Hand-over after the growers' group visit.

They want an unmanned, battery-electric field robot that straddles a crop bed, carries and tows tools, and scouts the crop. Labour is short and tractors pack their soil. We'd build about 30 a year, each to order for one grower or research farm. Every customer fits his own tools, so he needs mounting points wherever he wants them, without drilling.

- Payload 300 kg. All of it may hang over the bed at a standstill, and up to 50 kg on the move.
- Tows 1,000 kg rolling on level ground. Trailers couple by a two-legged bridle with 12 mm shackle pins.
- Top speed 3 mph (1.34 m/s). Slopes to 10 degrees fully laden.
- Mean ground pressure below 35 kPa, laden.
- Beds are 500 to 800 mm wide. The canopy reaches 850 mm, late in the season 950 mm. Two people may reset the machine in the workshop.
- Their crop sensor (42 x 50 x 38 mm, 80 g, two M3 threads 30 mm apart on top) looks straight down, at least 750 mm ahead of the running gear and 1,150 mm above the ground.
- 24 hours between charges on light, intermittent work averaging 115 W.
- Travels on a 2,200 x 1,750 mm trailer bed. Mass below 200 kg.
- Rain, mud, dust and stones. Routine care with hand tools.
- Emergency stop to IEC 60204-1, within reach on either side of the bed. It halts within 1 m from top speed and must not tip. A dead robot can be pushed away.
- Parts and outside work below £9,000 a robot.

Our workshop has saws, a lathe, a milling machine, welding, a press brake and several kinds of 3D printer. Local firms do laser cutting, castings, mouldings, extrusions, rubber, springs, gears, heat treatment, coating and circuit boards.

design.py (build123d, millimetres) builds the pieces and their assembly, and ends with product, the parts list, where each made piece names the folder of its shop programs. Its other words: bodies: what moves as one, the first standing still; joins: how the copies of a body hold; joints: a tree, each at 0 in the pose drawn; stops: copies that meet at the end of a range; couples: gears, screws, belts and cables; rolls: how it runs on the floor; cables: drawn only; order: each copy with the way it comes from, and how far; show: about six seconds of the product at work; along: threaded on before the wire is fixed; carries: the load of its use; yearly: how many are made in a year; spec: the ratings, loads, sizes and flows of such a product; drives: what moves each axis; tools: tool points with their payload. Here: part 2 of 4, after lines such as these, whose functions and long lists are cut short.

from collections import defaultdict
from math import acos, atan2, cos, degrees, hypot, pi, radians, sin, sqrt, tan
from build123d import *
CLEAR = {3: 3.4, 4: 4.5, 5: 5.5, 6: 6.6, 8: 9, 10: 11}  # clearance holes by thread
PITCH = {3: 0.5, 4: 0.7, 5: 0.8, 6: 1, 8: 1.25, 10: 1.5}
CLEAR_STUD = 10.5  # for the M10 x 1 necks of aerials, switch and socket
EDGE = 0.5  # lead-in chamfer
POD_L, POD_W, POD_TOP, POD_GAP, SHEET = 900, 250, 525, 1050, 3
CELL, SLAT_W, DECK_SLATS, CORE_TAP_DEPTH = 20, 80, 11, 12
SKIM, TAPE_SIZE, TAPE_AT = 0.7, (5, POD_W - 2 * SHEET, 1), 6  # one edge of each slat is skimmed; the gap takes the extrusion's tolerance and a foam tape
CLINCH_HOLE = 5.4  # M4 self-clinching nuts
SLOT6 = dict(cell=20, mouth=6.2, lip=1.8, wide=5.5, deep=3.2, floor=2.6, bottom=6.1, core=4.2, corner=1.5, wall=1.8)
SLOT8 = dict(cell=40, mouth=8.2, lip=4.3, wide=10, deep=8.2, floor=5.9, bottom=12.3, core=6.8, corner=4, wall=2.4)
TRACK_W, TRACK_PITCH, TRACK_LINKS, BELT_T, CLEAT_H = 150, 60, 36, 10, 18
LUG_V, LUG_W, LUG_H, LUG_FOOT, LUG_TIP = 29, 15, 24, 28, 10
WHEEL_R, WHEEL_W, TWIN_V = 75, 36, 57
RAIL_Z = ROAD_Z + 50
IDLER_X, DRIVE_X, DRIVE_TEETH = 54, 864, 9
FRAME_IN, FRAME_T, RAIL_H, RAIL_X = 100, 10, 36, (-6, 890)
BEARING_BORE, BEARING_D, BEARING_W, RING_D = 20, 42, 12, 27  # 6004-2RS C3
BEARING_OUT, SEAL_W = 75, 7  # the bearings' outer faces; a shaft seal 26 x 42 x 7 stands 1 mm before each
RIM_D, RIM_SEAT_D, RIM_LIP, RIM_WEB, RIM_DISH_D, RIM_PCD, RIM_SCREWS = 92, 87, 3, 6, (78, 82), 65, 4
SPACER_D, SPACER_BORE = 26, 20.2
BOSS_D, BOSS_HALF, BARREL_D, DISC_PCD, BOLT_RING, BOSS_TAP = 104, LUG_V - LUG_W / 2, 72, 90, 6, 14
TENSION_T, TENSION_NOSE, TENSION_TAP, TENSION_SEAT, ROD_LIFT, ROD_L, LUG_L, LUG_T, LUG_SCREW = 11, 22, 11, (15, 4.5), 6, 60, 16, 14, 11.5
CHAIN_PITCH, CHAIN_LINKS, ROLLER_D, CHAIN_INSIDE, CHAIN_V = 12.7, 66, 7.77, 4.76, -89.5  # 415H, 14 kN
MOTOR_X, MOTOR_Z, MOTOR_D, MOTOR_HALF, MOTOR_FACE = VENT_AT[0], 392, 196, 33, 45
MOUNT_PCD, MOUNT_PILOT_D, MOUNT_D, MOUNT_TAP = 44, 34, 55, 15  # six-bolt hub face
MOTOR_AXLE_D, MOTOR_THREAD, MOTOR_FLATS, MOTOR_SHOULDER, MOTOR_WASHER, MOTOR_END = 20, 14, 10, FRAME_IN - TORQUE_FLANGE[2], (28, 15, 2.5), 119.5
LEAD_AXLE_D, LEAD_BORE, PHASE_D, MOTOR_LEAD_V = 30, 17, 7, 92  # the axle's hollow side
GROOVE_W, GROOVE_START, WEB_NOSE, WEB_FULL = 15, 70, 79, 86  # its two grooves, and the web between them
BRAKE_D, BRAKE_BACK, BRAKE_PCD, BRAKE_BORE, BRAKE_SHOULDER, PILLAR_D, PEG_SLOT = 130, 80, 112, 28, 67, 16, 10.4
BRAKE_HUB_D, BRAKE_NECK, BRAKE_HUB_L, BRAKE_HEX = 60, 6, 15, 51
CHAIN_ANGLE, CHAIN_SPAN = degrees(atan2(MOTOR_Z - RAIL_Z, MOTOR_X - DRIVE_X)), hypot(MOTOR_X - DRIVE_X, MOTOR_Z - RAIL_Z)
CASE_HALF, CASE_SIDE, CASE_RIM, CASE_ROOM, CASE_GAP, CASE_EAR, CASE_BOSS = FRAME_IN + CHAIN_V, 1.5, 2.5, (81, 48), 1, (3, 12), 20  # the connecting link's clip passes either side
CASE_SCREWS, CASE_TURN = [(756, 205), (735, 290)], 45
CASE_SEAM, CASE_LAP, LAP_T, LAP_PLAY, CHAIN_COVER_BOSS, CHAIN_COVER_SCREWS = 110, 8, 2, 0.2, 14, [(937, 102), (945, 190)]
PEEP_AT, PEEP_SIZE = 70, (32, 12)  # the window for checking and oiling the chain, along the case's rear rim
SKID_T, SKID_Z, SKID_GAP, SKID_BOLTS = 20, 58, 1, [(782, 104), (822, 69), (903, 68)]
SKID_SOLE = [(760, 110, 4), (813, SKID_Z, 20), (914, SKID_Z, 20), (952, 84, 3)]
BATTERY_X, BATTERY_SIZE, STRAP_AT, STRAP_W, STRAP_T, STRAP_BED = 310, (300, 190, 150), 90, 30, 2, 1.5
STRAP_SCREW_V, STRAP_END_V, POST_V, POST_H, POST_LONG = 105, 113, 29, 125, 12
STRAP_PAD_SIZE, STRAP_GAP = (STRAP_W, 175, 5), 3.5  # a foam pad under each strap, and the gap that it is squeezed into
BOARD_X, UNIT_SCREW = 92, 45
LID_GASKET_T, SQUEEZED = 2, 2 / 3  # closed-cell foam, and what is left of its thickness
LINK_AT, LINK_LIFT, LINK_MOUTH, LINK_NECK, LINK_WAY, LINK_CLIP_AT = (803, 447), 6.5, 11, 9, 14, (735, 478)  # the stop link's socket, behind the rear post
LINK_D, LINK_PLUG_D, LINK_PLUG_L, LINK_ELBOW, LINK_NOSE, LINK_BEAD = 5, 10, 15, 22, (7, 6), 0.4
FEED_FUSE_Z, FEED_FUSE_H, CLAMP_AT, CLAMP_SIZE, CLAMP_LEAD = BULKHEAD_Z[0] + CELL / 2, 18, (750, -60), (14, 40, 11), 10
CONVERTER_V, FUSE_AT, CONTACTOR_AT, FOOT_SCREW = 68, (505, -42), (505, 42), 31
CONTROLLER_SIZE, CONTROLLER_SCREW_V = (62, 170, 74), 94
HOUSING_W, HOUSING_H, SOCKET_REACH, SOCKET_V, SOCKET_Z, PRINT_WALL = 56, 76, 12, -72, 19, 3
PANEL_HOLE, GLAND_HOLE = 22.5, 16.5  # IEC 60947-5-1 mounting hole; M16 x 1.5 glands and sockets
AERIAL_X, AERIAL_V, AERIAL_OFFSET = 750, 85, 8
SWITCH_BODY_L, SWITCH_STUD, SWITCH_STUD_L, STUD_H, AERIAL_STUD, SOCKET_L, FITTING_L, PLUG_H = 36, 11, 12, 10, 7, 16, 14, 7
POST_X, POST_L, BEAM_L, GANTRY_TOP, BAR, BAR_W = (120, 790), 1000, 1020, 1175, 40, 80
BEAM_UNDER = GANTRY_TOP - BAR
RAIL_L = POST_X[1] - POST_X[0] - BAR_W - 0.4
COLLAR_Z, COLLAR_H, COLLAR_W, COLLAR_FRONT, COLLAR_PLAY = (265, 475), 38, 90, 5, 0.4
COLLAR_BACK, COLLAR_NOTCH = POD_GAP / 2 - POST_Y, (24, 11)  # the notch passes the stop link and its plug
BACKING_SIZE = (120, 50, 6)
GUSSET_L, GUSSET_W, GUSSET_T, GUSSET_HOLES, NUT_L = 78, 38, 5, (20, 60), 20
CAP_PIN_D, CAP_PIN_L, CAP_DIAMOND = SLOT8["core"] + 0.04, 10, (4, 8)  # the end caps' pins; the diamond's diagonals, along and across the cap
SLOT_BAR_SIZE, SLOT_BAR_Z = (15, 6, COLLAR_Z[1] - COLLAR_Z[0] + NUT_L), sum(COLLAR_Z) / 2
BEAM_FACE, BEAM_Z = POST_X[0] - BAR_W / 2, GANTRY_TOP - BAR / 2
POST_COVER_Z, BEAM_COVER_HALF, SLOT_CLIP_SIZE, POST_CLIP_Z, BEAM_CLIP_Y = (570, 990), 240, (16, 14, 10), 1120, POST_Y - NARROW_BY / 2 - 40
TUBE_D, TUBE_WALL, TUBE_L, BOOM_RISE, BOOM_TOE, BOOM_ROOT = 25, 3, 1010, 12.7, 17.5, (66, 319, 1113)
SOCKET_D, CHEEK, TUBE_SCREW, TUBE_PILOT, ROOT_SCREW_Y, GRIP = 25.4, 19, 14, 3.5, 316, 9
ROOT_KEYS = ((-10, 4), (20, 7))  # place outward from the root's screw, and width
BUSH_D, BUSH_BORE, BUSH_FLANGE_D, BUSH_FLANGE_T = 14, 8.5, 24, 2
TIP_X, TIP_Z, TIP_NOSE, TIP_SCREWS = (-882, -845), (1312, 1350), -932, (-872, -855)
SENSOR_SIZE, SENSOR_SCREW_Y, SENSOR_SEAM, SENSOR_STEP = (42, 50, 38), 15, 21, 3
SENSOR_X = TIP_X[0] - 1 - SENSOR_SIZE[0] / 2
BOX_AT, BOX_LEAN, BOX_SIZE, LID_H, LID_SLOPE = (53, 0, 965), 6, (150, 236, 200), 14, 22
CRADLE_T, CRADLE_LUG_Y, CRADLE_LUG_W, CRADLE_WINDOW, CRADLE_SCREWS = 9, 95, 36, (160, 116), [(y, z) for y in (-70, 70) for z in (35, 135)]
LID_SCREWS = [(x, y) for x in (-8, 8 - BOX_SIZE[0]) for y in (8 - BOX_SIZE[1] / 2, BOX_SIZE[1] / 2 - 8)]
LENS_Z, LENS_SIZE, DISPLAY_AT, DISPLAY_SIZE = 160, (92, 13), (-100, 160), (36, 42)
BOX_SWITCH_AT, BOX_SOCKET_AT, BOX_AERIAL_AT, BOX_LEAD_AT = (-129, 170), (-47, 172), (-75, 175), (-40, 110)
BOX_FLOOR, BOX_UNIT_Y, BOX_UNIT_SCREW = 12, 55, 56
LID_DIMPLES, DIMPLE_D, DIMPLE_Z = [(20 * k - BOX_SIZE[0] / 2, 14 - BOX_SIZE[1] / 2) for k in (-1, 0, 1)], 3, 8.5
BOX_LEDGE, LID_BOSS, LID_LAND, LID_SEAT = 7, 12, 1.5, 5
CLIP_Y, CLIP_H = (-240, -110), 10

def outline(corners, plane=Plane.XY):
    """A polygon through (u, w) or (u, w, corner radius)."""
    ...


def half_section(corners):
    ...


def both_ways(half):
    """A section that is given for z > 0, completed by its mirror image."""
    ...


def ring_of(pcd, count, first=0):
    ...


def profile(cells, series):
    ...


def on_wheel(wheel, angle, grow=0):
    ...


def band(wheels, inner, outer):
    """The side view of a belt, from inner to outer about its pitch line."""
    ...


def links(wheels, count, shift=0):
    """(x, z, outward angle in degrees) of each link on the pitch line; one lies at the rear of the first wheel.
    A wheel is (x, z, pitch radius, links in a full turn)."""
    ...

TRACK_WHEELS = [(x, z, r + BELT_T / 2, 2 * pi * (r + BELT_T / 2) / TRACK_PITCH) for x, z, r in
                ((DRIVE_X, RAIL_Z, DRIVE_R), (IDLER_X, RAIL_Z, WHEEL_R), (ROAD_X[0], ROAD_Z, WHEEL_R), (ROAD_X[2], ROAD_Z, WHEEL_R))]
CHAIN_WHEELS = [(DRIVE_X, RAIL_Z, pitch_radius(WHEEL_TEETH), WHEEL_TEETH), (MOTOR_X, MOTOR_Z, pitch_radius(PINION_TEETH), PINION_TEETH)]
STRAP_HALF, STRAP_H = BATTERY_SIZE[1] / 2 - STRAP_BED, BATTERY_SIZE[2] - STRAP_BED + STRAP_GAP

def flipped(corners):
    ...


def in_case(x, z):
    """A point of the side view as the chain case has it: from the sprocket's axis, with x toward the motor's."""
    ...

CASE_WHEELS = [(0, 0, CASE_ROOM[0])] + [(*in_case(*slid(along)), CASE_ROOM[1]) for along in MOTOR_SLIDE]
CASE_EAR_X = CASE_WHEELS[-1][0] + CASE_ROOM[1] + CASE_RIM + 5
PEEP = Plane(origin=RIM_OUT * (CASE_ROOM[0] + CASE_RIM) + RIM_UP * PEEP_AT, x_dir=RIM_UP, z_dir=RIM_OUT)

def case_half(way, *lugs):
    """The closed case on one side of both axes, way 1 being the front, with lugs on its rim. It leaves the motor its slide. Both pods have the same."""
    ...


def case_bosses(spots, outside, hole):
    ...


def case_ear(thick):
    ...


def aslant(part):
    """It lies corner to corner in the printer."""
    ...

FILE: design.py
def make_front_chain_case():
    with BuildPart() as case:
        add(case_half(1, case_ear(CASE_EAR[1]), case_bosses(CASE_SCREWS, CASE_BOSS, CLEAR[5])))
        with Locations(Location((CASE_EAR_X, 0, 0), (90, 0, 0))):
            Hole(3.2 / 2)
        with Locations(Plane(origin=(*in_case(DRIVE_X, RAIL_Z - CASE_ROOM[0]), 0), z_dir=(*in_case(DRIVE_X, RAIL_Z - 1), 0))):
            Cylinder(4 / 2, 4 * CASE_RIM, mode=Mode.SUBTRACT)  # drain
    return aslant(case.part)


def make_rear_chain_case():
    """Behind the pinion. It stays on in service; the chain cover's lip holds its lower end."""
    with BuildPart() as case:
        add(case_half(-1, case_ear(CASE_EAR[0])))
        with Locations(Location((CASE_EAR_X, 0, 0), (90, 0, 0))):
            Hole(CLEAR[4] / 2)
        split(bisect_by=Plane.YZ.offset(CASE_SEAM + LAP_PLAY))
    return aslant(case.part)


def make_chain_cover():
    """Behind the chain wheel. With its two screws out it comes off to the rear, under the rear cover, and lays the connecting link open."""
    with BuildSketch() as lip:
        add(band(CASE_WHEELS, CASE_RIM + LAP_PLAY, CASE_RIM + LAP_PLAY + LAP_T))
        add(outline([(CASE_SEAM - CASE_LAP, 0), (CASE_SEAM + CASE_LAP, 0), (CASE_SEAM + CASE_LAP, -CHAIN_SPAN), (CASE_SEAM - CASE_LAP, -CHAIN_SPAN)]), mode=Mode.INTERSECT)
    with BuildSketch() as root:
        add(band(CASE_WHEELS, 1, CASE_RIM + 1))
        add(outline([(CASE_SEAM - CASE_LAP, 0), (CASE_SEAM, 0), (CASE_SEAM, -CHAIN_SPAN), (CASE_SEAM - CASE_LAP, -CHAIN_SPAN)]), mode=Mode.INTERSECT)
    with BuildPart() as cover:
        add(case_half(-1, case_bosses(CHAIN_COVER_SCREWS, CHAIN_COVER_BOSS, 3.7)))
        split(bisect_by=Plane.YZ.offset(CASE_SEAM), keep=Keep.BOTTOM)
        for sketch in (root, lip):
            extrude(sketch.sketch, CASE_HALF, both=True)
        with BuildSketch(PEEP):
            SlotOverall(*PEEP_SIZE)
        extrude(amount=-CASE_RIM, mode=Mode.SUBTRACT)
    return aslant(cover.part)


def make_chain_skid():
    """A runner under the chain case, bolted to the keel: stones meet it first, going either way. Its tail leaves the chain cover's way free."""
    cradle, heel = CASE_ROOM[0] + CASE_RIM + SKID_GAP, SKID_SOLE[-1][0]
    wheel, seam = (DRIVE_X, RAIL_Z, cradle), radians(CHAIN_ANGLE - 180)
    nose, foot = on_wheel(wheel, radians(205)), on_wheel(wheel, seam)
    with BuildPart() as skid:
        with BuildSketch():
            add(outline([*SKID_SOLE, (heel, foot[1] - (heel - foot[0]) / tan(seam), 3), foot, nose, (SKID_SOLE[0][0], nose[1], 4)]))
            with Locations(wheel[:2]):
                Circle(cradle, mode=Mode.SUBTRACT)
        extrude(amount=SKID_T)
        with Locations(SKID_BOLTS):
            Hole(6 / 2)
    return skid.part


def make_tension_block():
    """Caps the idler's axle; the tension rod pulls on its nose. With its screw sunk, it slides back behind the panel."""
    half = [(-TENSION_NOSE, 8, 1), (-10, 8, 4), (-10, 16, 2), (10, 16, 2)]
    with BuildPart() as block:
        extrude(outline(both_ways(half)), TENSION_T)
        with Locations((0, 0, TENSION_T)):
            CounterBoreHole(CLEAR[8] / 2, TENSION_SEAT[0] / 2, TENSION_SEAT[1])
        with Locations(Location((-TENSION_NOSE, 0, ROD_LIFT), (0, -90, 0))):
            Hole(6 / 2, TENSION_TAP)
            Hole((6 - PITCH[6]) / 2, TENSION_TAP + 3)
    return block.part


def make_tension_lug():
    with BuildPart() as lug:
        with BuildSketch():
            RectangleRounded(LUG_L, RAIL_H, 2)
        extrude(amount=LUG_T)
        with Locations((0, LUG_SCREW), (0, -LUG_SCREW)):
            Hole(CLEAR[5] / 2)
        with Locations(Location((0, 0, ROD_LIFT), (0, 90, 0))):
            Hole(CLEAR[6] / 2)
    return lug.part


def make_track():
    """Rubber over cords: staggered slanting cleats outside, two rows of drive lugs inside. z runs across it."""
    with BuildPart() as cleat:
        with BuildSketch(Plane.YZ.offset(BELT_T / 2 - 4)):
            Polygon((-22, -6), (2, -6), (18, TRACK_W / 2 - 1), (-6, TRACK_W / 2 - 1), align=None)
        with BuildSketch(Plane.YZ.offset(BELT_T / 2 + CLEAT_H)):
            Polygon((-18, -3), (-2, -3), (14, TRACK_W / 2 - 3), (-2, TRACK_W / 2 - 3), align=None)
        loft()
    foot, tip = -BELT_T / 2, -BELT_T / 2 - LUG_H
    with BuildPart() as lug:
        extrude(outline([(foot + 2, -LUG_FOOT / 2), (foot + 2, LUG_FOOT / 2), (tip, LUG_TIP / 2, 3), (tip, -LUG_TIP / 2, 3)]), LUG_W / 2, both=True)
    spots = lambda shift, z=0: [Pos(x, y, z) * Rot(0, 0, a) for x, y, a in links(TRACK_WHEELS, TRACK_LINKS, shift)]
    with BuildPart() as track:
        extrude(band(TRACK_WHEELS, -BELT_T / 2, BELT_T / 2), TRACK_W / 2, both=True)
        add([spot * lug.part for row in (-LUG_V, LUG_V) for spot in spots(0, row)]
            + [spot * cleat.part for spot in spots(0)] + [spot * cleat.part.mirror(Plane.XY) for spot in spots(0.5)])
        split(bisect_by=Plane.XZ, keep=Keep.BOTTOM)  # the cleats flatten on the ground
    return track.part


def make_tyre():
    """Vulcanised onto its rim, over the seat and both lips."""
    half = [(RIM_SEAT_D / 2, WHEEL_W / 2 - RIM_LIP), (RIM_D / 2, WHEEL_W / 2 - RIM_LIP), (RIM_D / 2, WHEEL_W / 2 - 1), (RIM_D / 2 + 4, WHEEL_W / 2), (WHEEL_R, WHEEL_W / 2, 7)]
    with BuildPart() as tyre:
        revolve(outline(both_ways(half), Plane.XZ), Axis.Z)
    return tyre.part


def make_chain():
    rollers = [link[:2] for link in links(CHAIN_WHEELS, CHAIN_LINKS)]
    with BuildPart() as chain:
        for face in (CHAIN_INSIDE / 2, -CHAIN_INSIDE / 2 - 3):
            extrude(band(CHAIN_WHEELS, -6, 6).moved(Pos(0, 0, face)), 3, dir=(0, 0, 1))
        with Locations(rollers):
            Cylinder(ROLLER_D / 2, CHAIN_INSIDE + 1)
            Cylinder(4 / 2, 13)
    return chain.part


def make_motor_rotor():
    """The turning shell of the hub motor, with a six-bolt face at each end."""
    r, pilot = MOTOR_D / 2, MOUNT_PILOT_D / 2 - 0.03
    half = lambda bore: [(r, MOTOR_HALF, 4), (r - 22, MOTOR_HALF), (MOUNT_D / 2 + 4, MOTOR_FACE - 4), (MOUNT_D / 2, MOTOR_FACE), (pilot, MOTOR_FACE),
                         (pilot, MOTOR_FACE + 4, EDGE), (bore, MOTOR_FACE + 4), (bore, MOTOR_HALF - 5), (r - 10, MOTOR_HALF - 5)]
    with BuildPart() as rotor:
        revolve(half_section(half(LEAD_AXLE_D / 2 + 0.05) + flipped(half(MOTOR_AXLE_D / 2 + 0.05))), Axis.Z)
        with Locations([(x, y, way * (MOTOR_FACE - MOUNT_TAP / 2)) for x, y in ring_of(MOUNT_PCD, BOLT_RING) for way in (-1, 1)]):
            Cylinder(5 / 2, MOUNT_TAP, mode=Mode.SUBTRACT)
    return rotor.part


def make_motor_stator():
    """The wound core on its flatted axle. On the brake's side the axle is hollow, and its bore opens into two grooves that run out along the flats.
    Two leads lie in each, inside the brake's bore, while hub and brake slide on or off. The web between the grooves carries the threaded end."""
    r, inside = MOTOR_D / 2 - 11, MOTOR_HALF - 5.1
    core = [(r, 22), (r - 26, 22), (r - 26, 3), (18, 3), (18, inside)]
    end = [(MOTOR_THREAD / 2, MOTOR_SHOULDER), (MOTOR_THREAD / 2, MOTOR_END, EDGE), (0, MOTOR_END)]
    hollow = [(LEAD_AXLE_D / 2, inside), (LEAD_AXLE_D / 2, BRAKE_SHOULDER), (BRAKE_BORE / 2, BRAKE_SHOULDER), (BRAKE_BORE / 2, MOTOR_SHOULDER, EDGE)]
    solid = [(MOTOR_AXLE_D / 2, inside), (MOTOR_AXLE_D / 2, MOTOR_SHOULDER)]
    groove = [(1, GROOVE_START), (LEAD_AXLE_D, GROOVE_START), (LEAD_AXLE_D, MOTOR_SHOULDER), (MOTOR_FLATS / 2, MOTOR_SHOULDER), (MOTOR_FLATS / 2, WEB_FULL), (1, WEB_NOSE)]
    with BuildPart() as stator:
        revolve(half_section(core + hollow + end + flipped(core + solid + end)), Axis.Z)
        with Locations([(i * (MOTOR_FLATS / 2 + 5), 0, j * (MOTOR_SHOULDER + 15)) for i in (-1, 1) for j in (-1, 1)]):
            Box(10, 20, 30, mode=Mode.SUBTRACT)
        Cylinder(LEAD_BORE / 2, WEB_NOSE, align=(Align.CENTER, Align.CENTER, Align.MIN), mode=Mode.SUBTRACT)
        for side in (-1, 1):
            extrude(outline([(side * x, z) for x, z in groove], Plane.XZ), GROOVE_W / 2, both=True, mode=Mode.SUBTRACT)
    return stator.part


BRAKE_L, DISC_Z, DISC_R = BRAKE_BACK - MOTOR_FACE, (7.5, 13.5), 48


def make_brake_disc():
    with BuildPart() as disc:
        with BuildSketch(Plane.XY.offset(DISC_Z[0])):
            Circle(DISC_R)
            RegularPolygon((BRAKE_HEX + 0.3) / 2, 6, major_radius=False, mode=Mode.SUBTRACT)
        extrude(amount=DISC_Z[1] - DISC_Z[0])
    return disc.part


def make_brake_magnet():
    """The closed body: its bore centres it on the motor's axle, and its gaps are set by its maker."""
    mouth, bore, shoulder = BRAKE_HUB_D / 2 + 0.2, BRAKE_BORE / 2 + 0.05, BRAKE_SHOULDER - MOTOR_FACE
    room = [(mouth, DISC_Z[1] + 0.2), (DISC_R + 1, DISC_Z[1] + 0.2), (DISC_R + 1, DISC_Z[0] - 0.2), (mouth, DISC_Z[0] - 0.2)]
    with BuildPart() as magnet:
        revolve(half_section([(mouth, 2), (BRAKE_D / 2, 2, 1), (BRAKE_D / 2, BRAKE_L, 1), (bore, BRAKE_L), (bore, shoulder), (mouth, shoulder), *room]), Axis.Z)
        with Locations([(x, y, BRAKE_L) for x, y in ring_of(BRAKE_PCD, 3)]):
            Hole(6 / 2, 15)
    return magnet.part


# ---------------------------------------------------------------- gantry, boom and box

def make_bar(cells, length):
    with BuildPart() as bar:
        extrude(profile(cells, SLOT8), length / 2, both=True)
    return bar.part


def make_post():
    return make_bar(2, POST_L)


def make_cross_beam():
    return make_bar(2, BEAM_L)


def make_top_rail():
    return make_bar(1, RAIL_L)


def make_post_collar():
    """The post slides in it until two screws draw its slot bars to the front wall. y points to the panel."""
    front = -BAR / 2 - COLLAR_FRONT
    with BuildPart() as collar:
        with BuildSketch():
            add(outline([(-COLLAR_W / 2, front, 5), (COLLAR_W / 2, front, 5), (COLLAR_W / 2, COLLAR_BACK, 2), (-COLLAR_W / 2, COLLAR_BACK, 2)]))
            with Locations((0, COLLAR_PLAY / 2)):
                RectangleRounded(BAR_W + COLLAR_PLAY, BAR + COLLAR_PLAY, SLOT8["corner"] + 0.2, mode=Mode.SUBTRACT)
            with Locations((0, BAR / 2 + COLLAR_PLAY)):
                RectangleRounded(COLLAR_NOTCH[0], 2 * COLLAR_NOTCH[1], SLOT8["corner"] + 0.2, mode=Mode.SUBTRACT)
        extrude(amount=COLLAR_H / 2, both=True)
        for y, turn, d in ((front, 90, CLEAR[8]), (COLLAR_BACK, -90, 8)):
            with Locations([Location((x, y, 0), (turn, 0, 0)) for x in (-BAR / 2, BAR / 2)]):
                Hole(d / 2, BAR / 2)
    return collar.part


def make_slot_bar():
    """Lies in a post's slot and takes a screw of each collar. A slot 8 has no room for a full diameter of thread; its lips give first."""
    with BuildPart() as bar:
        Box(*SLOT_BAR_SIZE)
        with Locations([Location((0, 0, z - SLOT_BAR_Z), (90, 0, 0)) for z in COLLAR_Z]):
            Hole(8 / 2)
    return bar.part


def make_backing_plate():
    with BuildPart() as plate:
        with BuildSketch():
            RectangleRounded(*BACKING_SIZE[:2], 6)
        extrude(amount=BACKING_SIZE[2])
        with Locations((-BAR / 2, 0), (BAR / 2, 0)):
            Hole(CLEAR[8] / 2)
    return plate.part


def make_gusset():
    """Die-cast corner bracket: legs along x and z, a web at each side."""
    corners = [(0, 0), (GUSSET_L, 0), (GUSSET_L, GUSSET_T), (GUSSET_T, GUSSET_L), (0, GUSSET_L)]
    with BuildPart() as gusset:
        extrude(outline(corners, Plane.XZ), GUSSET_W / 2, both=True)
        extrude(outline([(GUSSET_T, GUSSET_T), (GUSSET_L, GUSSET_T), (GUSSET_T, GUSSET_L)], Plane.XZ), GUSSET_W / 2 - 3, both=True, mode=Mode.SUBTRACT)
        with Locations([Pos(a, 0, GUSSET_T) for a in GUSSET_HOLES] + [Location((GUSSET_T, 0, a), (0, 90, 0)) for a in GUSSET_HOLES]):
            Hole(CLEAR[8] / 2, GUSSET_T)
    return gusset.part


def make_end_cap():
    """The round pin locates it. The diamond pin grips only across the cap, so the cores' distance may stray."""
    along, across = CAP_DIAMOND[0] / 2, CAP_DIAMOND[1] / 2
    with BuildPart() as cap:  # its pins have crush ribs
        with BuildSketch():
            RectangleRounded(BAR_W, BAR, SLOT8["corner"])
        extrude(amount=4)
        chamfer(cap.edges().group_by(Axis.Z)[-1], 0.8)
        with Locations((-BAR / 2, 0), (BAR / 2, 0)):
            Cylinder(CAP_PIN_D / 2, CAP_PIN_L, align=(Align.CENTER, Align.CENTER, Align.MAX))
        chamfer(cap.edges().group_by(Axis.Z)[0], EDGE)
        with BuildSketch():
            with Locations((BAR / 2, 0)):
                Circle(CAP_PIN_D)
                Polygon((along, 0), (0, across), (-along, 0), (0, -across), mode=Mode.SUBTRACT)
        extrude(amount=-CAP_PIN_L, mode=Mode.SUBTRACT)
    return cap.part


def boom_axis(side):
    """Root end and direction of a boom tube, and the level direction square to it, outward."""
    rise, toe = radians(BOOM_RISE), radians(BOOM_TOE)
    return (Vector(BOOM_ROOT[0], side * BOOM_ROOT[1], BOOM_ROOT[2]), Vector(-cos(rise) * cos(toe), -side * cos(rise) * sin(toe), sin(rise)),
            Vector(-sin(toe), side * cos(toe), 0))


def make_boom_tube():
    with BuildPart() as tube:
        with BuildSketch():
            Circle(TUBE_D / 2)
            Circle(TUBE_D / 2 - TUBE_WALL, mode=Mode.SUBTRACT)
        extrude(amount=TUBE_L)
        with Locations([Location((TUBE_D / 2, 0, z), (0, 90, 0)) for z in (TUBE_SCREW, TUBE_L - TUBE_SCREW)]):
            Hole(TUBE_PILOT / 2, TUBE_D / 2)
    return tube.part


def bore(start, way, d, length):
    """A round cut from a point along a direction."""
    with BuildPart(Plane(origin=start, z_dir=way)) as tool:
        Cylinder(d / 2, length, align=(Align.CENTER, Align.CENTER, Align.MIN))
    return tool.part


CRUSH_BUSH = [(BUSH_BORE / 2, 0, 0.3), (BUSH_D / 2, 0, 0.3), (BUSH_D / 2, GRIP - BUSH_FLANGE_T), (BUSH_FLANGE_D / 2, GRIP - BUSH_FLANGE_T),
              (BUSH_FLANGE_D / 2, GRIP, 0.3), (BUSH_BORE / 2, GRIP, 0.3)]


def make_crush_bush():
    """Takes a screw's preload past a printed bracket to the beam."""
    with BuildPart() as bush:
        revolve(half_section(CRUSH_BUSH), Axis.Z)
    return bush.part


def bush_seat(spot):
    """The stepped hole for a crush bush, forward from a spot on the beam's face."""
    return [bore(spot, (-1, 0, 0), BUSH_D + 0.3, GRIP), bore(Vector(spot) - (GRIP - BUSH_FLANGE_T, 0, 0), (-1, 0, 0), BUSH_FLANGE_D + 1, 80)]


def make_right_boom_root():
    """Socket for a tube, on the front of the beam. Its origin is the tube's end. The bush's counterbore leaves 2 mm to both cheeks."""
    root, along, out = boom_axis(1)
    face, under, slot = BEAM_FACE - root.X, BEAM_UNDER - root.Z, BEAM_Z - root.Z
    side = [(-40, 62), (2, 62, 8), (34, 24, 8), (42, -12, 8), (6, -24, 12), (-40, -8)]
    level = Vector(along.X, along.Y, 0).normalized()
    with BuildPart() as socket:
        extrude(outline(side, Plane(origin=(0, 0, 0), x_dir=level, z_dir=level.cross(Vector(0, 0, 1)))), CHEEK, both=True)
        extrude(outline([(face, 70), (face, under), (face - 2, under - 2), (face - 2, -40), (80, -40), (80, 70)], Plane.XZ), 60, both=True, mode=Mode.SUBTRACT)
        screw = Vector(face, ROOT_SCREW_Y - root.Y, slot)
        add([bore((0, 0, 0), along, SOCKET_D, 80), bore((0, 0, 0), -along, 10, 50), bore(along * TUBE_SCREW, out, CLEAR[4], 30),
             *bush_seat(screw)], mode=Mode.SUBTRACT)
        for dy, width in ROOT_KEYS:
            with Locations(screw + (0, dy, 0)):
                Box(6, width, SLOT8["mouth"] - 0.6)  # key in the beam's slot
    return socket.part


def make_left_boom_root():
    with BuildPart() as socket:
        add(mirror(make_right_boom_root(), Plane.XZ, mode=Mode.PRIVATE))
    return socket.part


def cheek_y(x):
    """Half the width of the boom's tip at x."""
    return BOOM_ROOT[1] + (x - BOOM_ROOT[0]) * tan(radians(BOOM_TOE)) + CHEEK / cos(radians(BOOM_TOE))


def make_tip_block():
    """Joins the tubes. Its origin is on the underside of the tip plate, at the block's front."""
    origin, length = Vector(TIP_X[0], 0, TIP_Z[1]), TIP_X[1] - TIP_X[0]
    with BuildPart() as block:
        extrude(outline(both_ways([(0, cheek_y(TIP_X[0]), 2), (length, cheek_y(TIP_X[1]), 2)])), TIP_Z[0] - TIP_Z[1])
        for side in (-1, 1):
            root, along, out = boom_axis(side)
            end = root + along * TUBE_L - origin
            add([bore(end, -along, SOCKET_D, 60), bore(end, along, 10, 30), bore(end - along * TUBE_SCREW, out, CLEAR[4], 30)], mode=Mode.SUBTRACT)
        with Locations([(x - TIP_X[0], 0, 0) for x in TIP_SCREWS]):
            Hole(3.2 / 2, 13)
    return block.part


def make_tip_plate():
    with BuildPart() as plate:
        extrude(outline(both_ways([(TIP_NOSE - TIP_X[0], SENSOR_SIZE[1] / 2 + 4, 5), (TIP_X[1] - TIP_X[0], cheek_y(TIP_X[1]) + 4, 5)])), SHEET)
        with Locations([(x - TIP_X[0], 0) for x in TIP_SCREWS]):
            Hole(CLEAR[4] / 2)
        with Locations([(SENSOR_X - TIP_X[0], y) for y in (-SENSOR_SCREW_Y, SENSOR_SCREW_Y)]):
            Hole(CLEAR[3] / 2)
    return plate.part


def make_box_cradle():
    """A leaning back plate with two lugs to the beam. Its origin is the box's."""
    lean = Rot(0, -BOX_LEAN, 0)
    face, slot = BEAM_FACE - BOX_AT[0], BEAM_Z - BOX_AT[2]
    with BuildPart() as cradle:
        with Locations(lean * Pos(0, 0, 12)):
            Box(CRADLE_T, 2 * CRADLE_LUG_Y + CRADLE_LUG_W + 2, BOX_SIZE[2] - 2, align=(Align.MIN, Align.CENTER, Align.MIN))
        for y in (-CRADLE_LUG_Y, CRADLE_LUG_Y):
            extrude(outline([(-9, slot - 55), (face, slot - BAR / 2), (face, slot + 18), (-16, slot + 18)], Plane.XZ.offset(y)), CRADLE_LUG_W / 2, both=True)
        for y in (-CRADLE_LUG_Y, CRADLE_LUG_Y):
            add(bush_seat((face, y, slot)), mode=Mode.SUBTRACT)
        with Locations([lean * Location((0, y, z), (0, 90, 0)) for y, z in CRADLE_SCREWS]):
            Hole(5.5 / 2)
        with BuildSketch(Plane(lean * Location((0, 0, BOX_LEAD_AT[1]), (0, 90, 0)))):
            RectangleRounded(*CRADLE_WINDOW, 12)
        extrude(amount=CRADLE_T + 1, both=True, mode=Mode.SUBTRACT)
    return cradle.part


BOX_UNIT_SCREWS = [(-BOX_SIZE[0] / 2 + dx, y) for y in (-BOX_UNIT_Y, BOX_UNIT_Y) for dx in (-BOX_UNIT_SCREW, BOX_UNIT_SCREW)]

def make_box():
    """x = 0 is its back, z = 0 its bottom."""
    deep, wide, high = BOX_SIZE
    rise = (Align.CENTER, Align.CENTER, Align.MIN)
    with BuildPart() as box:
        with BuildSketch():
            with Locations((-deep / 2, 0)):
                RectangleRounded(deep, wide, 3)
        extrude(amount=high)
        with Locations((-deep / 2, 0, PRINT_WALL)):
            Box(deep - 2 * PRINT_WALL, wide - 2 * PRINT_WALL, high - 2 * PRINT_WALL, align=rise, mode=Mode.SUBTRACT)
            Box(deep - 2 * BOX_LEDGE, wide - 2 * BOX_LEDGE, high, align=rise, mode=Mode.SUBTRACT)  # leaves a ledge for the gasket
        with Locations([(x, y, high) for x, y in LID_SCREWS]):
            Box(LID_BOSS, LID_BOSS, 14, align=(Align.CENTER, Align.CENTER, Align.MAX))
            Hole(2.7 / 2, 10)
        with Locations(BOX_UNIT_SCREWS):
            Cylinder(6, BOX_FLOOR, align=rise)
        with Locations([(x, y, BOX_FLOOR) for x, y in BOX_UNIT_SCREWS]):
            Hole(3.2 / 2, 10.6)
        with Locations([Location((0, y, z), (0, -90, 0)) for y, z in CRADLE_SCREWS]):
            Cylinder(6, 12, align=rise)
            Cylinder(3.7 / 2, 10.8, align=rise, mode=Mode.SUBTRACT)
        with Locations((-deep, 0, LENS_Z)):
            Box(2 * PRINT_WALL, *LENS_SIZE, mode=Mode.SUBTRACT)
        scoop = [(-deep, LENS_Z - 32), (-deep + 1.5, LENS_Z - LENS_SIZE[1] / 2), (-deep, LENS_Z - LENS_SIZE[1] / 2)]
        extrude(outline(scoop, Plane.XZ), LENS_SIZE[0] / 2, both=True, mode=Mode.SUBTRACT)
        with Locations((DISPLAY_AT[0], -wide / 2, DISPLAY_AT[1])):
            Box(DISPLAY_SIZE[0], 2 * PRINT_WALL, DISPLAY_SIZE[1], mode=Mode.SUBTRACT)
        with Locations([Location((x, side * wide / 2, z), (-90 * side, 0, 0)) for side, (x, z) in ((-1, BOX_SWITCH_AT), (-1, BOX_SOCKET_AT), (1, BOX_AERIAL_AT))]):
            Hole(CLEAR_STUD / 2, PRINT_WALL)
        with Locations(Location((0, *BOX_LEAD_AT), (0, 90, 0))):
            Hole(GLAND_HOLE / 2, PRINT_WALL)
    return box.part


def make_box_lid():
    deep, wide, _ = BOX_SIZE
    with BuildPart() as lid:
        for wall, mode in ((0, Mode.ADD), (14, Mode.SUBTRACT)):
            top = LID_H - PRINT_WALL * bool(wall)
            for z, inset in ((0, wall), (3, wall), (top, LID_SLOPE + wall / 7)):
                with BuildSketch(Plane.XY.offset(z)):
                    with Locations((-deep / 2, 0)):
                        RectangleRounded(deep - 2 * inset, wide - 2 * inset, 3)
            loft(ruled=True, mode=mode)
        with Locations([(x, y, LID_H) for x, y in LID_SCREWS]):
            CounterBoreHole(3.9 / 2, 7.6 / 2, LID_H - LID_SEAT)
        with Locations([(x, y, LID_H) for x, y in LID_DIMPLES]):
            Hole(DIMPLE_D / 2, LID_H - DIMPLE_Z)
        with BuildSketch():  # the land round this recess stops on the box and sets the gasket's squeeze
            with Locations((-deep / 2, 0)):
                RectangleRounded(deep - 2 * LID_LAND, wide - 2 * LID_LAND, 1.5)
        extrude(amount=LID_GASKET_T * SQUEEZED, mode=Mode.SUBTRACT)
    return lid.part


def make_lid_gasket():
    """Runs round the ledge and round each screw. Its origin is the lid's."""
    deep, wide, _ = BOX_SIZE
    inset = LID_LAND + 0.5
    with BuildPart() as gasket:
        with BuildSketch():
            with Locations((-deep / 2, 0)):
                RectangleRounded(deep - 2 * inset, wide - 2 * inset, 2)
                Rectangle(deep - 2 * BOX_LEDGE, wide - 2 * BOX_LEDGE, mode=Mode.SUBTRACT)
            with Locations(LID_SCREWS):
                Rectangle(LID_BOSS - 1, LID_BOSS - 1)
                Circle(3.6 / 2, mode=Mode.SUBTRACT)
        extrude(amount=LID_GASKET_T)
    return gasket.part


# ---------------------------------------------------------------- bought parts

RISE = (Align.CENTER, Align.CENTER, Align.MIN)
HANG = (Align.CENTER, Align.CENTER, Align.MAX)
KEY = {3: 2.5, 4: 3, 5: 4, 6: 5, 8: 6, 10: 8}


def make_screw(standard, d, length):
    """ISO 4762, ISO 7380, ISO 10642, ISO 4026 or a pan-head tapping screw."""
    tip = [(0, -length), (d / 2, -length, min(0.12 * d, 0.6))]
    if standard == "ISO4762":
        head = {3: 5.5, 4: 7, 5: 8.5, 6: 10, 8: 13, 10: 16}[d] / 2
        section, key = tip + [(d / 2, 0), (head, 0), (head, d, d / 10), (0, d)], KEY[d]
    elif standard == "ISO7380":
        head, top = {3: 5.7, 4: 7.6, 5: 9.5, 6: 10.5, 8: 14}[d] / 2, 0.55 * d
        section, key = tip + [(d / 2, 0), (head, 0), (head, 0.15 * top), (0.9 * head, 0.4 * top), (0.68 * head, 0.75 * top), (0.42 * head, top), (0, top)], 0.6 * d
    elif standard == "ISO10642":
        section, key = tip + [(d / 2, -0.62 * d), (1.12 * d, 0), (0, 0)], 0.6 * d
    elif standard == "ISO4026":
        section, key = tip + [(d / 2, 0), (0, 0)], d / 2
    else:
        section, key = [(0, -length), (0.1 * d, -length), (d / 2, 0.8 * d - length), (d / 2, 0), (0.95 * d, 0), (0.95 * d, 0.48 * d), (0.62 * d, 0.83 * d), (0, 0.83 * d)], 0.55 * d
    with BuildPart() as screw:
        revolve(half_section(section), Axis.Z)
        with BuildSketch(Plane.XY.offset(section[-1][1])):
            RegularPolygon(key / 2, 6, major_radius=False)
        extrude(amount=-0.38 * d, mode=Mode.SUBTRACT)
    return screw.part


def make_hex_screw(length):
    """ISO 4017 M5, threaded up to its head."""
    with BuildPart() as screw:
        with BuildSketch():
            RegularPolygon(8 / 2, 6, major_radius=False)
        extrude(amount=3.5)
        Cylinder(5 / 2, length, align=HANG)
    return screw.part


def make_nut(d, flats, high):
    with BuildPart() as nut:
        with BuildSketch():
            RegularPolygon(flats / 2, 6, major_radius=False)
        extrude(amount=high)
        Hole(d / 2)
    return nut.part


def make_ring(outside, hole, high):
    with BuildPart() as ring:
        Cylinder(outside / 2, high, align=RISE)
        Hole(hole / 2)
    return ring.part


SLOT_NUT = {5: (SLOT6, 10, 5.2), 8: (SLOT8, NUT_L, 11.3)}  # series, length, depth of its back
DOUBLE_HOLES = (-BAR / 2, BAR / 2)


def make_slot_nut(d, holes=(0,)):
    """Lies along x, under the lips of a slot whose mouth is at z = 0."""
    series, length, back = SLOT_NUT[d]
    wide = series["wide"] - 0.4
    half = [(wide, -series["lip"]), (wide, -series["deep"]), (wide - back + series["deep"], -back)]
    with BuildPart() as nut:
        extrude(outline(half + [(-y, z) for y, z in half[::-1]], Plane.YZ), length / 2 + holes[-1], both=True)
        with Locations([(x, 0) for x in holes]):
            Hole(d / 2)
    return nut.part


def make_gland():
    with BuildPart() as gland:
        revolve(half_section([(4.8, -8), (8, -8), (8, 0), (7.6, 0), (7.6, 5.5), (10.6, 5.5), (10.6, 19), (7.6, 25), (4.8, 25)]), Axis.Z)
        with BuildSketch():
            RegularPolygon(19 / 2, 6, major_radius=False)
            Circle(4.8, mode=Mode.SUBTRACT)
        extrude(amount=3.5)
    return gland.part


def make_turned(section):
    """A round bought part, by its half section."""
    with BuildPart() as part:
        revolve(half_section(section), Axis.Z)
    return part.part


def make_clinch_nut():
    return make_turned([(2, -0.9), (CLINCH_HOLE / 2, -0.9), (CLINCH_HOLE / 2, 0), (3.95, 0), (3.95, 2), (2, 2)])


def make_chain_plug():
    """A blind grommet in the chain cover's window, whose outer face is z = 0; its waist is squeezed there."""
    with BuildPart() as plug:
        for z, high, grow in ((0, 1.5, 5), (-CASE_RIM, CASE_RIM, 0.3), (-CASE_RIM - 1, 1, 2)):
            with BuildSketch(Plane.XY.offset(z)):
                SlotOverall(PEEP_SIZE[0] + grow, PEEP_SIZE[1] + grow)
            extrude(amount=high)
    return plug.part


def link_nose(play):
    """The half section of the link plug's nose with its bead, or of its seat."""
    r, long = LINK_NOSE[0] / 2 + play, LINK_NOSE[1] + play
    return [(0, -long), (r, -long), (r, -5), (r + LINK_BEAD, -4), (r, -3), (r, 0)]


def make_link_socket():
    """Right-angled: its neck passes the panel, whose face is z = 0, and its mouth looks along x."""
    with BuildPart() as socket:
        with Locations((LINK_MOUTH, 0, 0)):
            Box(LINK_MOUTH + 7, 14, LINK_LIFT + 5.5, align=(Align.MAX, Align.CENTER, Align.MIN))
        Cylinder(10 / 2, LINK_NECK, align=HANG)
        with Locations(Location((LINK_MOUTH, 0, LINK_LIFT), (0, 90, 0))):
            add(make_turned(link_nose(0.02) + [(0, 0)]), mode=Mode.SUBTRACT)
    return socket.part


def make_link_plug():
    """Its lead leaves along x."""
    with BuildPart() as plug:
        add(make_turned(link_nose(0) + [(LINK_PLUG_D / 2, 0), (LINK_PLUG_D / 2, LINK_PLUG_L, 1), (0, LINK_PLUG_L)]))
        add(bore((0, 0, LINK_PLUG_L - LINK_PLUG_D / 2), (1, 0, 0), LINK_PLUG_D - 2, LINK_ELBOW))
    return plug.part


def make_slot_cover(length):
    """Lies along x, flush in a slot whose mouth is at z = 0; its barbs catch behind the lips."""
    side, lip = SLOT8["mouth"] / 2, SLOT8["lip"]
    half = [(side + EDGE, 0), (side, -EDGE), (side, -lip), (side + 0.4, -lip), (side - 0.2, -lip - 1.3), (side - 0.8, -lip - 1.3), (side - 0.8, -1)]
    with BuildPart() as cover:
        extrude(outline(half + [(-y, z) for y, z in half[::-1]], Plane.YZ), length / 2, both=True)
    return cover.part


def make_slot_clip():
    with BuildPart() as clip:
        add(make_slot_cover(SLOT_CLIP_SIZE[0]))
        Box(*SLOT_CLIP_SIZE, align=RISE)
        with Locations(Location((0, 0, SLOT_CLIP_SIZE[2] / 2), (0, 90, 0))):
            Hole(LINK_D / 2)
    return clip.part


def make_shaft_seal():
    """Its lips are drawn into the spacer that they run on."""
    outside, lip = BEARING_D / 2 + 0.1, SPACER_D / 2 - 0.2
    return make_turned([(outside, 0, EDGE), (outside, SEAL_W), (lip, SEAL_W), (lip, SEAL_W - 0.6), (lip + 1.2, SEAL_W - 2.5), (lip, 2), (lip + 2.5, 1), (lip + 2.5, SEAL_W - 2),
                        (outside - 2, SEAL_W - 2), (outside - 2, 0)])


def make_tension_rod():
    return make_turned([(0, -ROD_L), (3, -ROD_L, EDGE), (3, 0, EDGE), (0, 0)])


def make_seam_tape():
    with BuildPart() as tape:
        Box(*TAPE_SIZE, align=RISE)
    return tape.part


def make_strap_pad():
    with BuildPart() as pad:
        Box(*STRAP_PAD_SIZE, align=HANG)
    return pad.part


def make_cable_clamp():
    """Presses two power leads to the face at z = 0."""
    with BuildPart() as clamp:
        Box(*CLAMP_SIZE, align=HANG)
        with BuildSketch(Plane.YZ):
            with Locations((-CLAMP_LEAD, 0), (CLAMP_LEAD, 0)):
                SlotOverall(14, 7, rotation=90)
        extrude(amount=CLAMP_SIZE[0], both=True, mode=Mode.SUBTRACT)
        Hole(CLEAR[5] / 2)
    return clamp.part


def make_cable_clip():
    with BuildPart() as clip:
        Box(19, 19, 2, align=HANG)
        Box(9, 6, CLIP_H, align=HANG)
        with Locations(Location((0, 0, -CLIP_H / 2), (90, 0, 0))):
            Hole(5.2 / 2)
    return clip.part


def make_stop_button():
    return make_turned([(0, -12), (11, -12), (11, 0), (19, 0), (19, 8), (23, 9), (23, 15, 1.5), (16, 21), (13, 32, 2), (0, 32)])


def make_socket():
    return make_turned([(0, -SOCKET_L), (8, -SOCKET_L), (8, 0), (11, 0), (11, 3), (12, 3), (12, 14, 2), (0, 14)])


def make_switch_body(studs):
    """Screws onto a 22 mm neck from behind the panel, whose rear face is z = 0."""
    with BuildPart() as body:
        Cylinder(22 if studs else 15, SWITCH_BODY_L, align=HANG)
        Hole(22 / 2, 12)
        if studs:
            with Locations((SWITCH_STUD, 0, -SWITCH_BODY_L), (-SWITCH_STUD, 0, -SWITCH_BODY_L)):
                Cylinder(5, SWITCH_STUD_L, align=HANG)
    return body.part


def make_isolator_knob():
    with BuildPart() as knob:
        revolve(half_section([(0, -12), (11, -12), (11, 0), (20, 0), (20, 19, 2), (0, 19)]), Axis.Z)
        with Locations((0, 0, 19)):
            Box(34, 8, 4)
    return knob.part


def make_deck_aerial():
    with BuildPart() as aerial:
        with Locations((-AERIAL_OFFSET, 0)):
            Cylinder(21, 7, align=RISE)
        fillet(aerial.edges().group_by(Axis.Z)[-1], 2.5)
        Cylinder(10 / 2, CELL + AERIAL_STUD, align=HANG)
    return aerial.part


def make_battery():
    long, wide, high = BATTERY_SIZE
    with BuildPart() as battery:
        Box(long, wide, high, align=RISE)
        fillet(battery.edges().filter_by(Axis.X).group_by(Axis.Z)[-1], 6)
        for x in (-STRAP_AT, STRAP_AT):
            with BuildSketch(Plane.YZ.offset(x)):
                Rectangle(wide + 10, 2 * high + 10)
                RectangleRounded(2 * STRAP_HALF, 2 * (high - STRAP_BED), 5, mode=Mode.SUBTRACT)
            extrude(amount=STRAP_W / 2 + 0.3, both=True, mode=Mode.SUBTRACT)
        with Locations([Location((long / 2, y, POST_H), (0, 90, 0)) for y in (-POST_V, POST_V)] + [Location((-long / 2, 0, POST_H), (0, -90, 0))]):
            Cylinder(9, POST_LONG, align=RISE)
    return battery.part


def make_footed_unit(size, foot, holes, hole_d, studs=(), round_body=False):
    """A cased unit on a 3 mm foot with screw holes, and studs on top."""
    with BuildPart() as unit:
        with BuildSketch():
            RectangleRounded(*foot, 3)
        extrude(amount=3)
        with BuildSketch():
            RectangleRounded(*size[:2], min(size[:2]) / 2 - 0.5 if round_body else 3)
        extrude(amount=size[2])
        with Locations(holes):
            Hole(hole_d / 2)
        for x, y in studs:
            with Locations((x, y, size[2])):
                Cylinder(5, STUD_H, align=RISE)
    return unit.part


FOOT_HOLES, STUD_V, FUSE_H, CONTACTOR_H, CONVERTER_SIZE = [(0, -FOOT_SCREW), (0, FOOT_SCREW)], 13, 28, 50, (74, 74, 32)
CONTROLLER_HOLES = [(x, y) for x in (-1.5 * CELL, 1.5 * CELL) for y in (-CONTROLLER_SCREW_V, CONTROLLER_SCREW_V)]
BOX_UNIT_HOLES, BOX_BATTERY_SIZE, COMPUTER_SIZE = [(-BOX_UNIT_SCREW, 0), (BOX_UNIT_SCREW, 0)], (98, 90, 105), (98, 90, 45)


def make_fuse_holder():
    return make_footed_unit((30, 48, FUSE_H), (30, 76), FOOT_HOLES, CLEAR[4], [(0, -STUD_V), (0, STUD_V)])


def make_feed_fuse():
    return make_footed_unit((22, 48, FEED_FUSE_H), (22, 76), FOOT_HOLES, CLEAR[5], [(0, -STUD_V), (0, STUD_V)])


def make_contactor():
    return make_footed_unit((48, 48, CONTACTOR_H), (30, 76), FOOT_HOLES, CLEAR[4], [(0, -STUD_V), (0, STUD_V)], round_body=True)


def make_converter():
    return make_footed_unit(CONVERTER_SIZE, (104, 40), [(-UNIT_SCREW, 0), (UNIT_SCREW, 0)], CLEAR[4])


def make_motor_controller():
    deep, wide, high = CONTROLLER_SIZE
    with BuildPart() as controller:
        add(make_footed_unit((high, wide, deep), (high, 2 * CONTROLLER_SCREW_V + 16), CONTROLLER_HOLES, CLEAR[5]))
        with Locations([(0, 9 * k - 75, deep) for k in range(12)]):
            Box(high, 5, 20, mode=Mode.SUBTRACT)  # cooling ribs
    return controller.part


def make_box_battery():
    return make_footed_unit(BOX_BATTERY_SIZE, (126, 40), BOX_UNIT_HOLES, CLEAR[4])


def make_computer():
    return make_footed_unit(COMPUTER_SIZE, (126, 40), BOX_UNIT_HOLES, CLEAR[4])


def make_window_unit(window, case):
    """A unit that is taped behind a wall, with its face in the wall's window."""
    with BuildPart() as unit:
        Box(*case, align=HANG)
        if window:
            Box(window[0] - 0.8, window[1] - 0.8, PRINT_WALL - 1, align=RISE)
    return unit.part


def make_box_fitting():
    return make_turned([(0, -FITTING_L), (5, -FITTING_L), (5, 0), (7, 0), (7, 5, 1.5), (0, 5)])


def make_box_aerial():
    with BuildPart() as aerial:
        add(make_box_fitting())
        with Locations((0, 0, 7)):
            Sphere(5)
        add(bore((0, 0, 7), (0, -0.7, 0.75), 6, 60))
    return aerial.part


def make_tip_sensor():
    with BuildPart() as sensor:
        for top, foot, inset in ((0, SENSOR_SEAM, SENSOR_STEP), (SENSOR_SEAM, SENSOR_SIZE[2], 0)):
            with BuildSketch(Plane.XY.offset(-foot)):
                RectangleRounded(SENSOR_SIZE[0] - 2 * inset, SENSOR_SIZE[1] - 2 * inset, 3)
            extrude(amount=foot - top)
        with Locations((0, -SENSOR_SCREW_Y), (0, SENSOR_SCREW_Y)):
            Hole(3 / 2, 7)
        with Locations((0, 0, -SENSOR_SIZE[2])):
            Cylinder(9, 3, mode=Mode.SUBTRACT)  # its window looks down on the crop
    return sensor.part


# ---------------------------------------------------------------- places, in the order of assembly

X, Y, Z = Vector(1, 0, 0), Vector(0, 1, 0), Vector(0, 0, 1)
places, bodies = defaultdict(list), defaultdict(list, {"left pod": []})
joins, joints, couples, stops, drives, cables = [], [], [], [], [], []


def facing(point, way, across=None):
    """A place with its z along way, and its x along across."""
    return Plane(origin=point, x_dir=across or (Y if abs(way.X) > 0.9 else X), z_dir=way).location


def put(name, spots, body, come=None, travel=30, **how):
    """Places copies of a piece on a body, and gives the step that brings them in."""
    copies = []
    for spot in spots if isinstance(spots, list) else [spots]:
        places[name].append(spot)
        copies.append(f"{name}-{len(places[name])}")
    bodies[body] += copies
    return {"put": copies, **({"from": list(come), "travel": travel} if come else {}), **how}


def screw_in(name, points, way, body, travel=None):
    """Screws whose heads bear at points and look along way."""
    return put(name, [facing(p, way) for p in points], body, way, travel or float(name.rpartition("x")[2]) + 2)


def together(*steps):
    return {**steps[0], "put": [copy for step in steps for copy in step["put"]]}


def group(name, steps, come=None, travel=30, **how):
    return [{"group": name, "steps": steps}, {"put": ["@" + name], **({"from": list(come), "travel": travel} if come else {}), **how}]


def one(step):
    return step["put"][0]


def bends(d, body, corners):
    """The points of a lead in straight runs, with a bend of 3.3 diameters at each corner."""
    ways = [(b - a).normalized() for a, b in zip(corners, corners[1:])]
    points = [(corners[0], ways[0])]
    for corner, before, after in zip(corners[1:], ways, ways[1:]):
        lead = 3.3 * d * tan(radians(before.get_angle(after)) / 2)
        points += [(corner - before * lead, before), (corner + after * lead, after)]
    return [[body, list(place), list(way)] for place, way in points + [(corners[-1], ways[-1])]]


def cable(d, finish, body, *corners):
    cables.append({"d": d, "finish": finish, "through": bends(d, body, corners)})
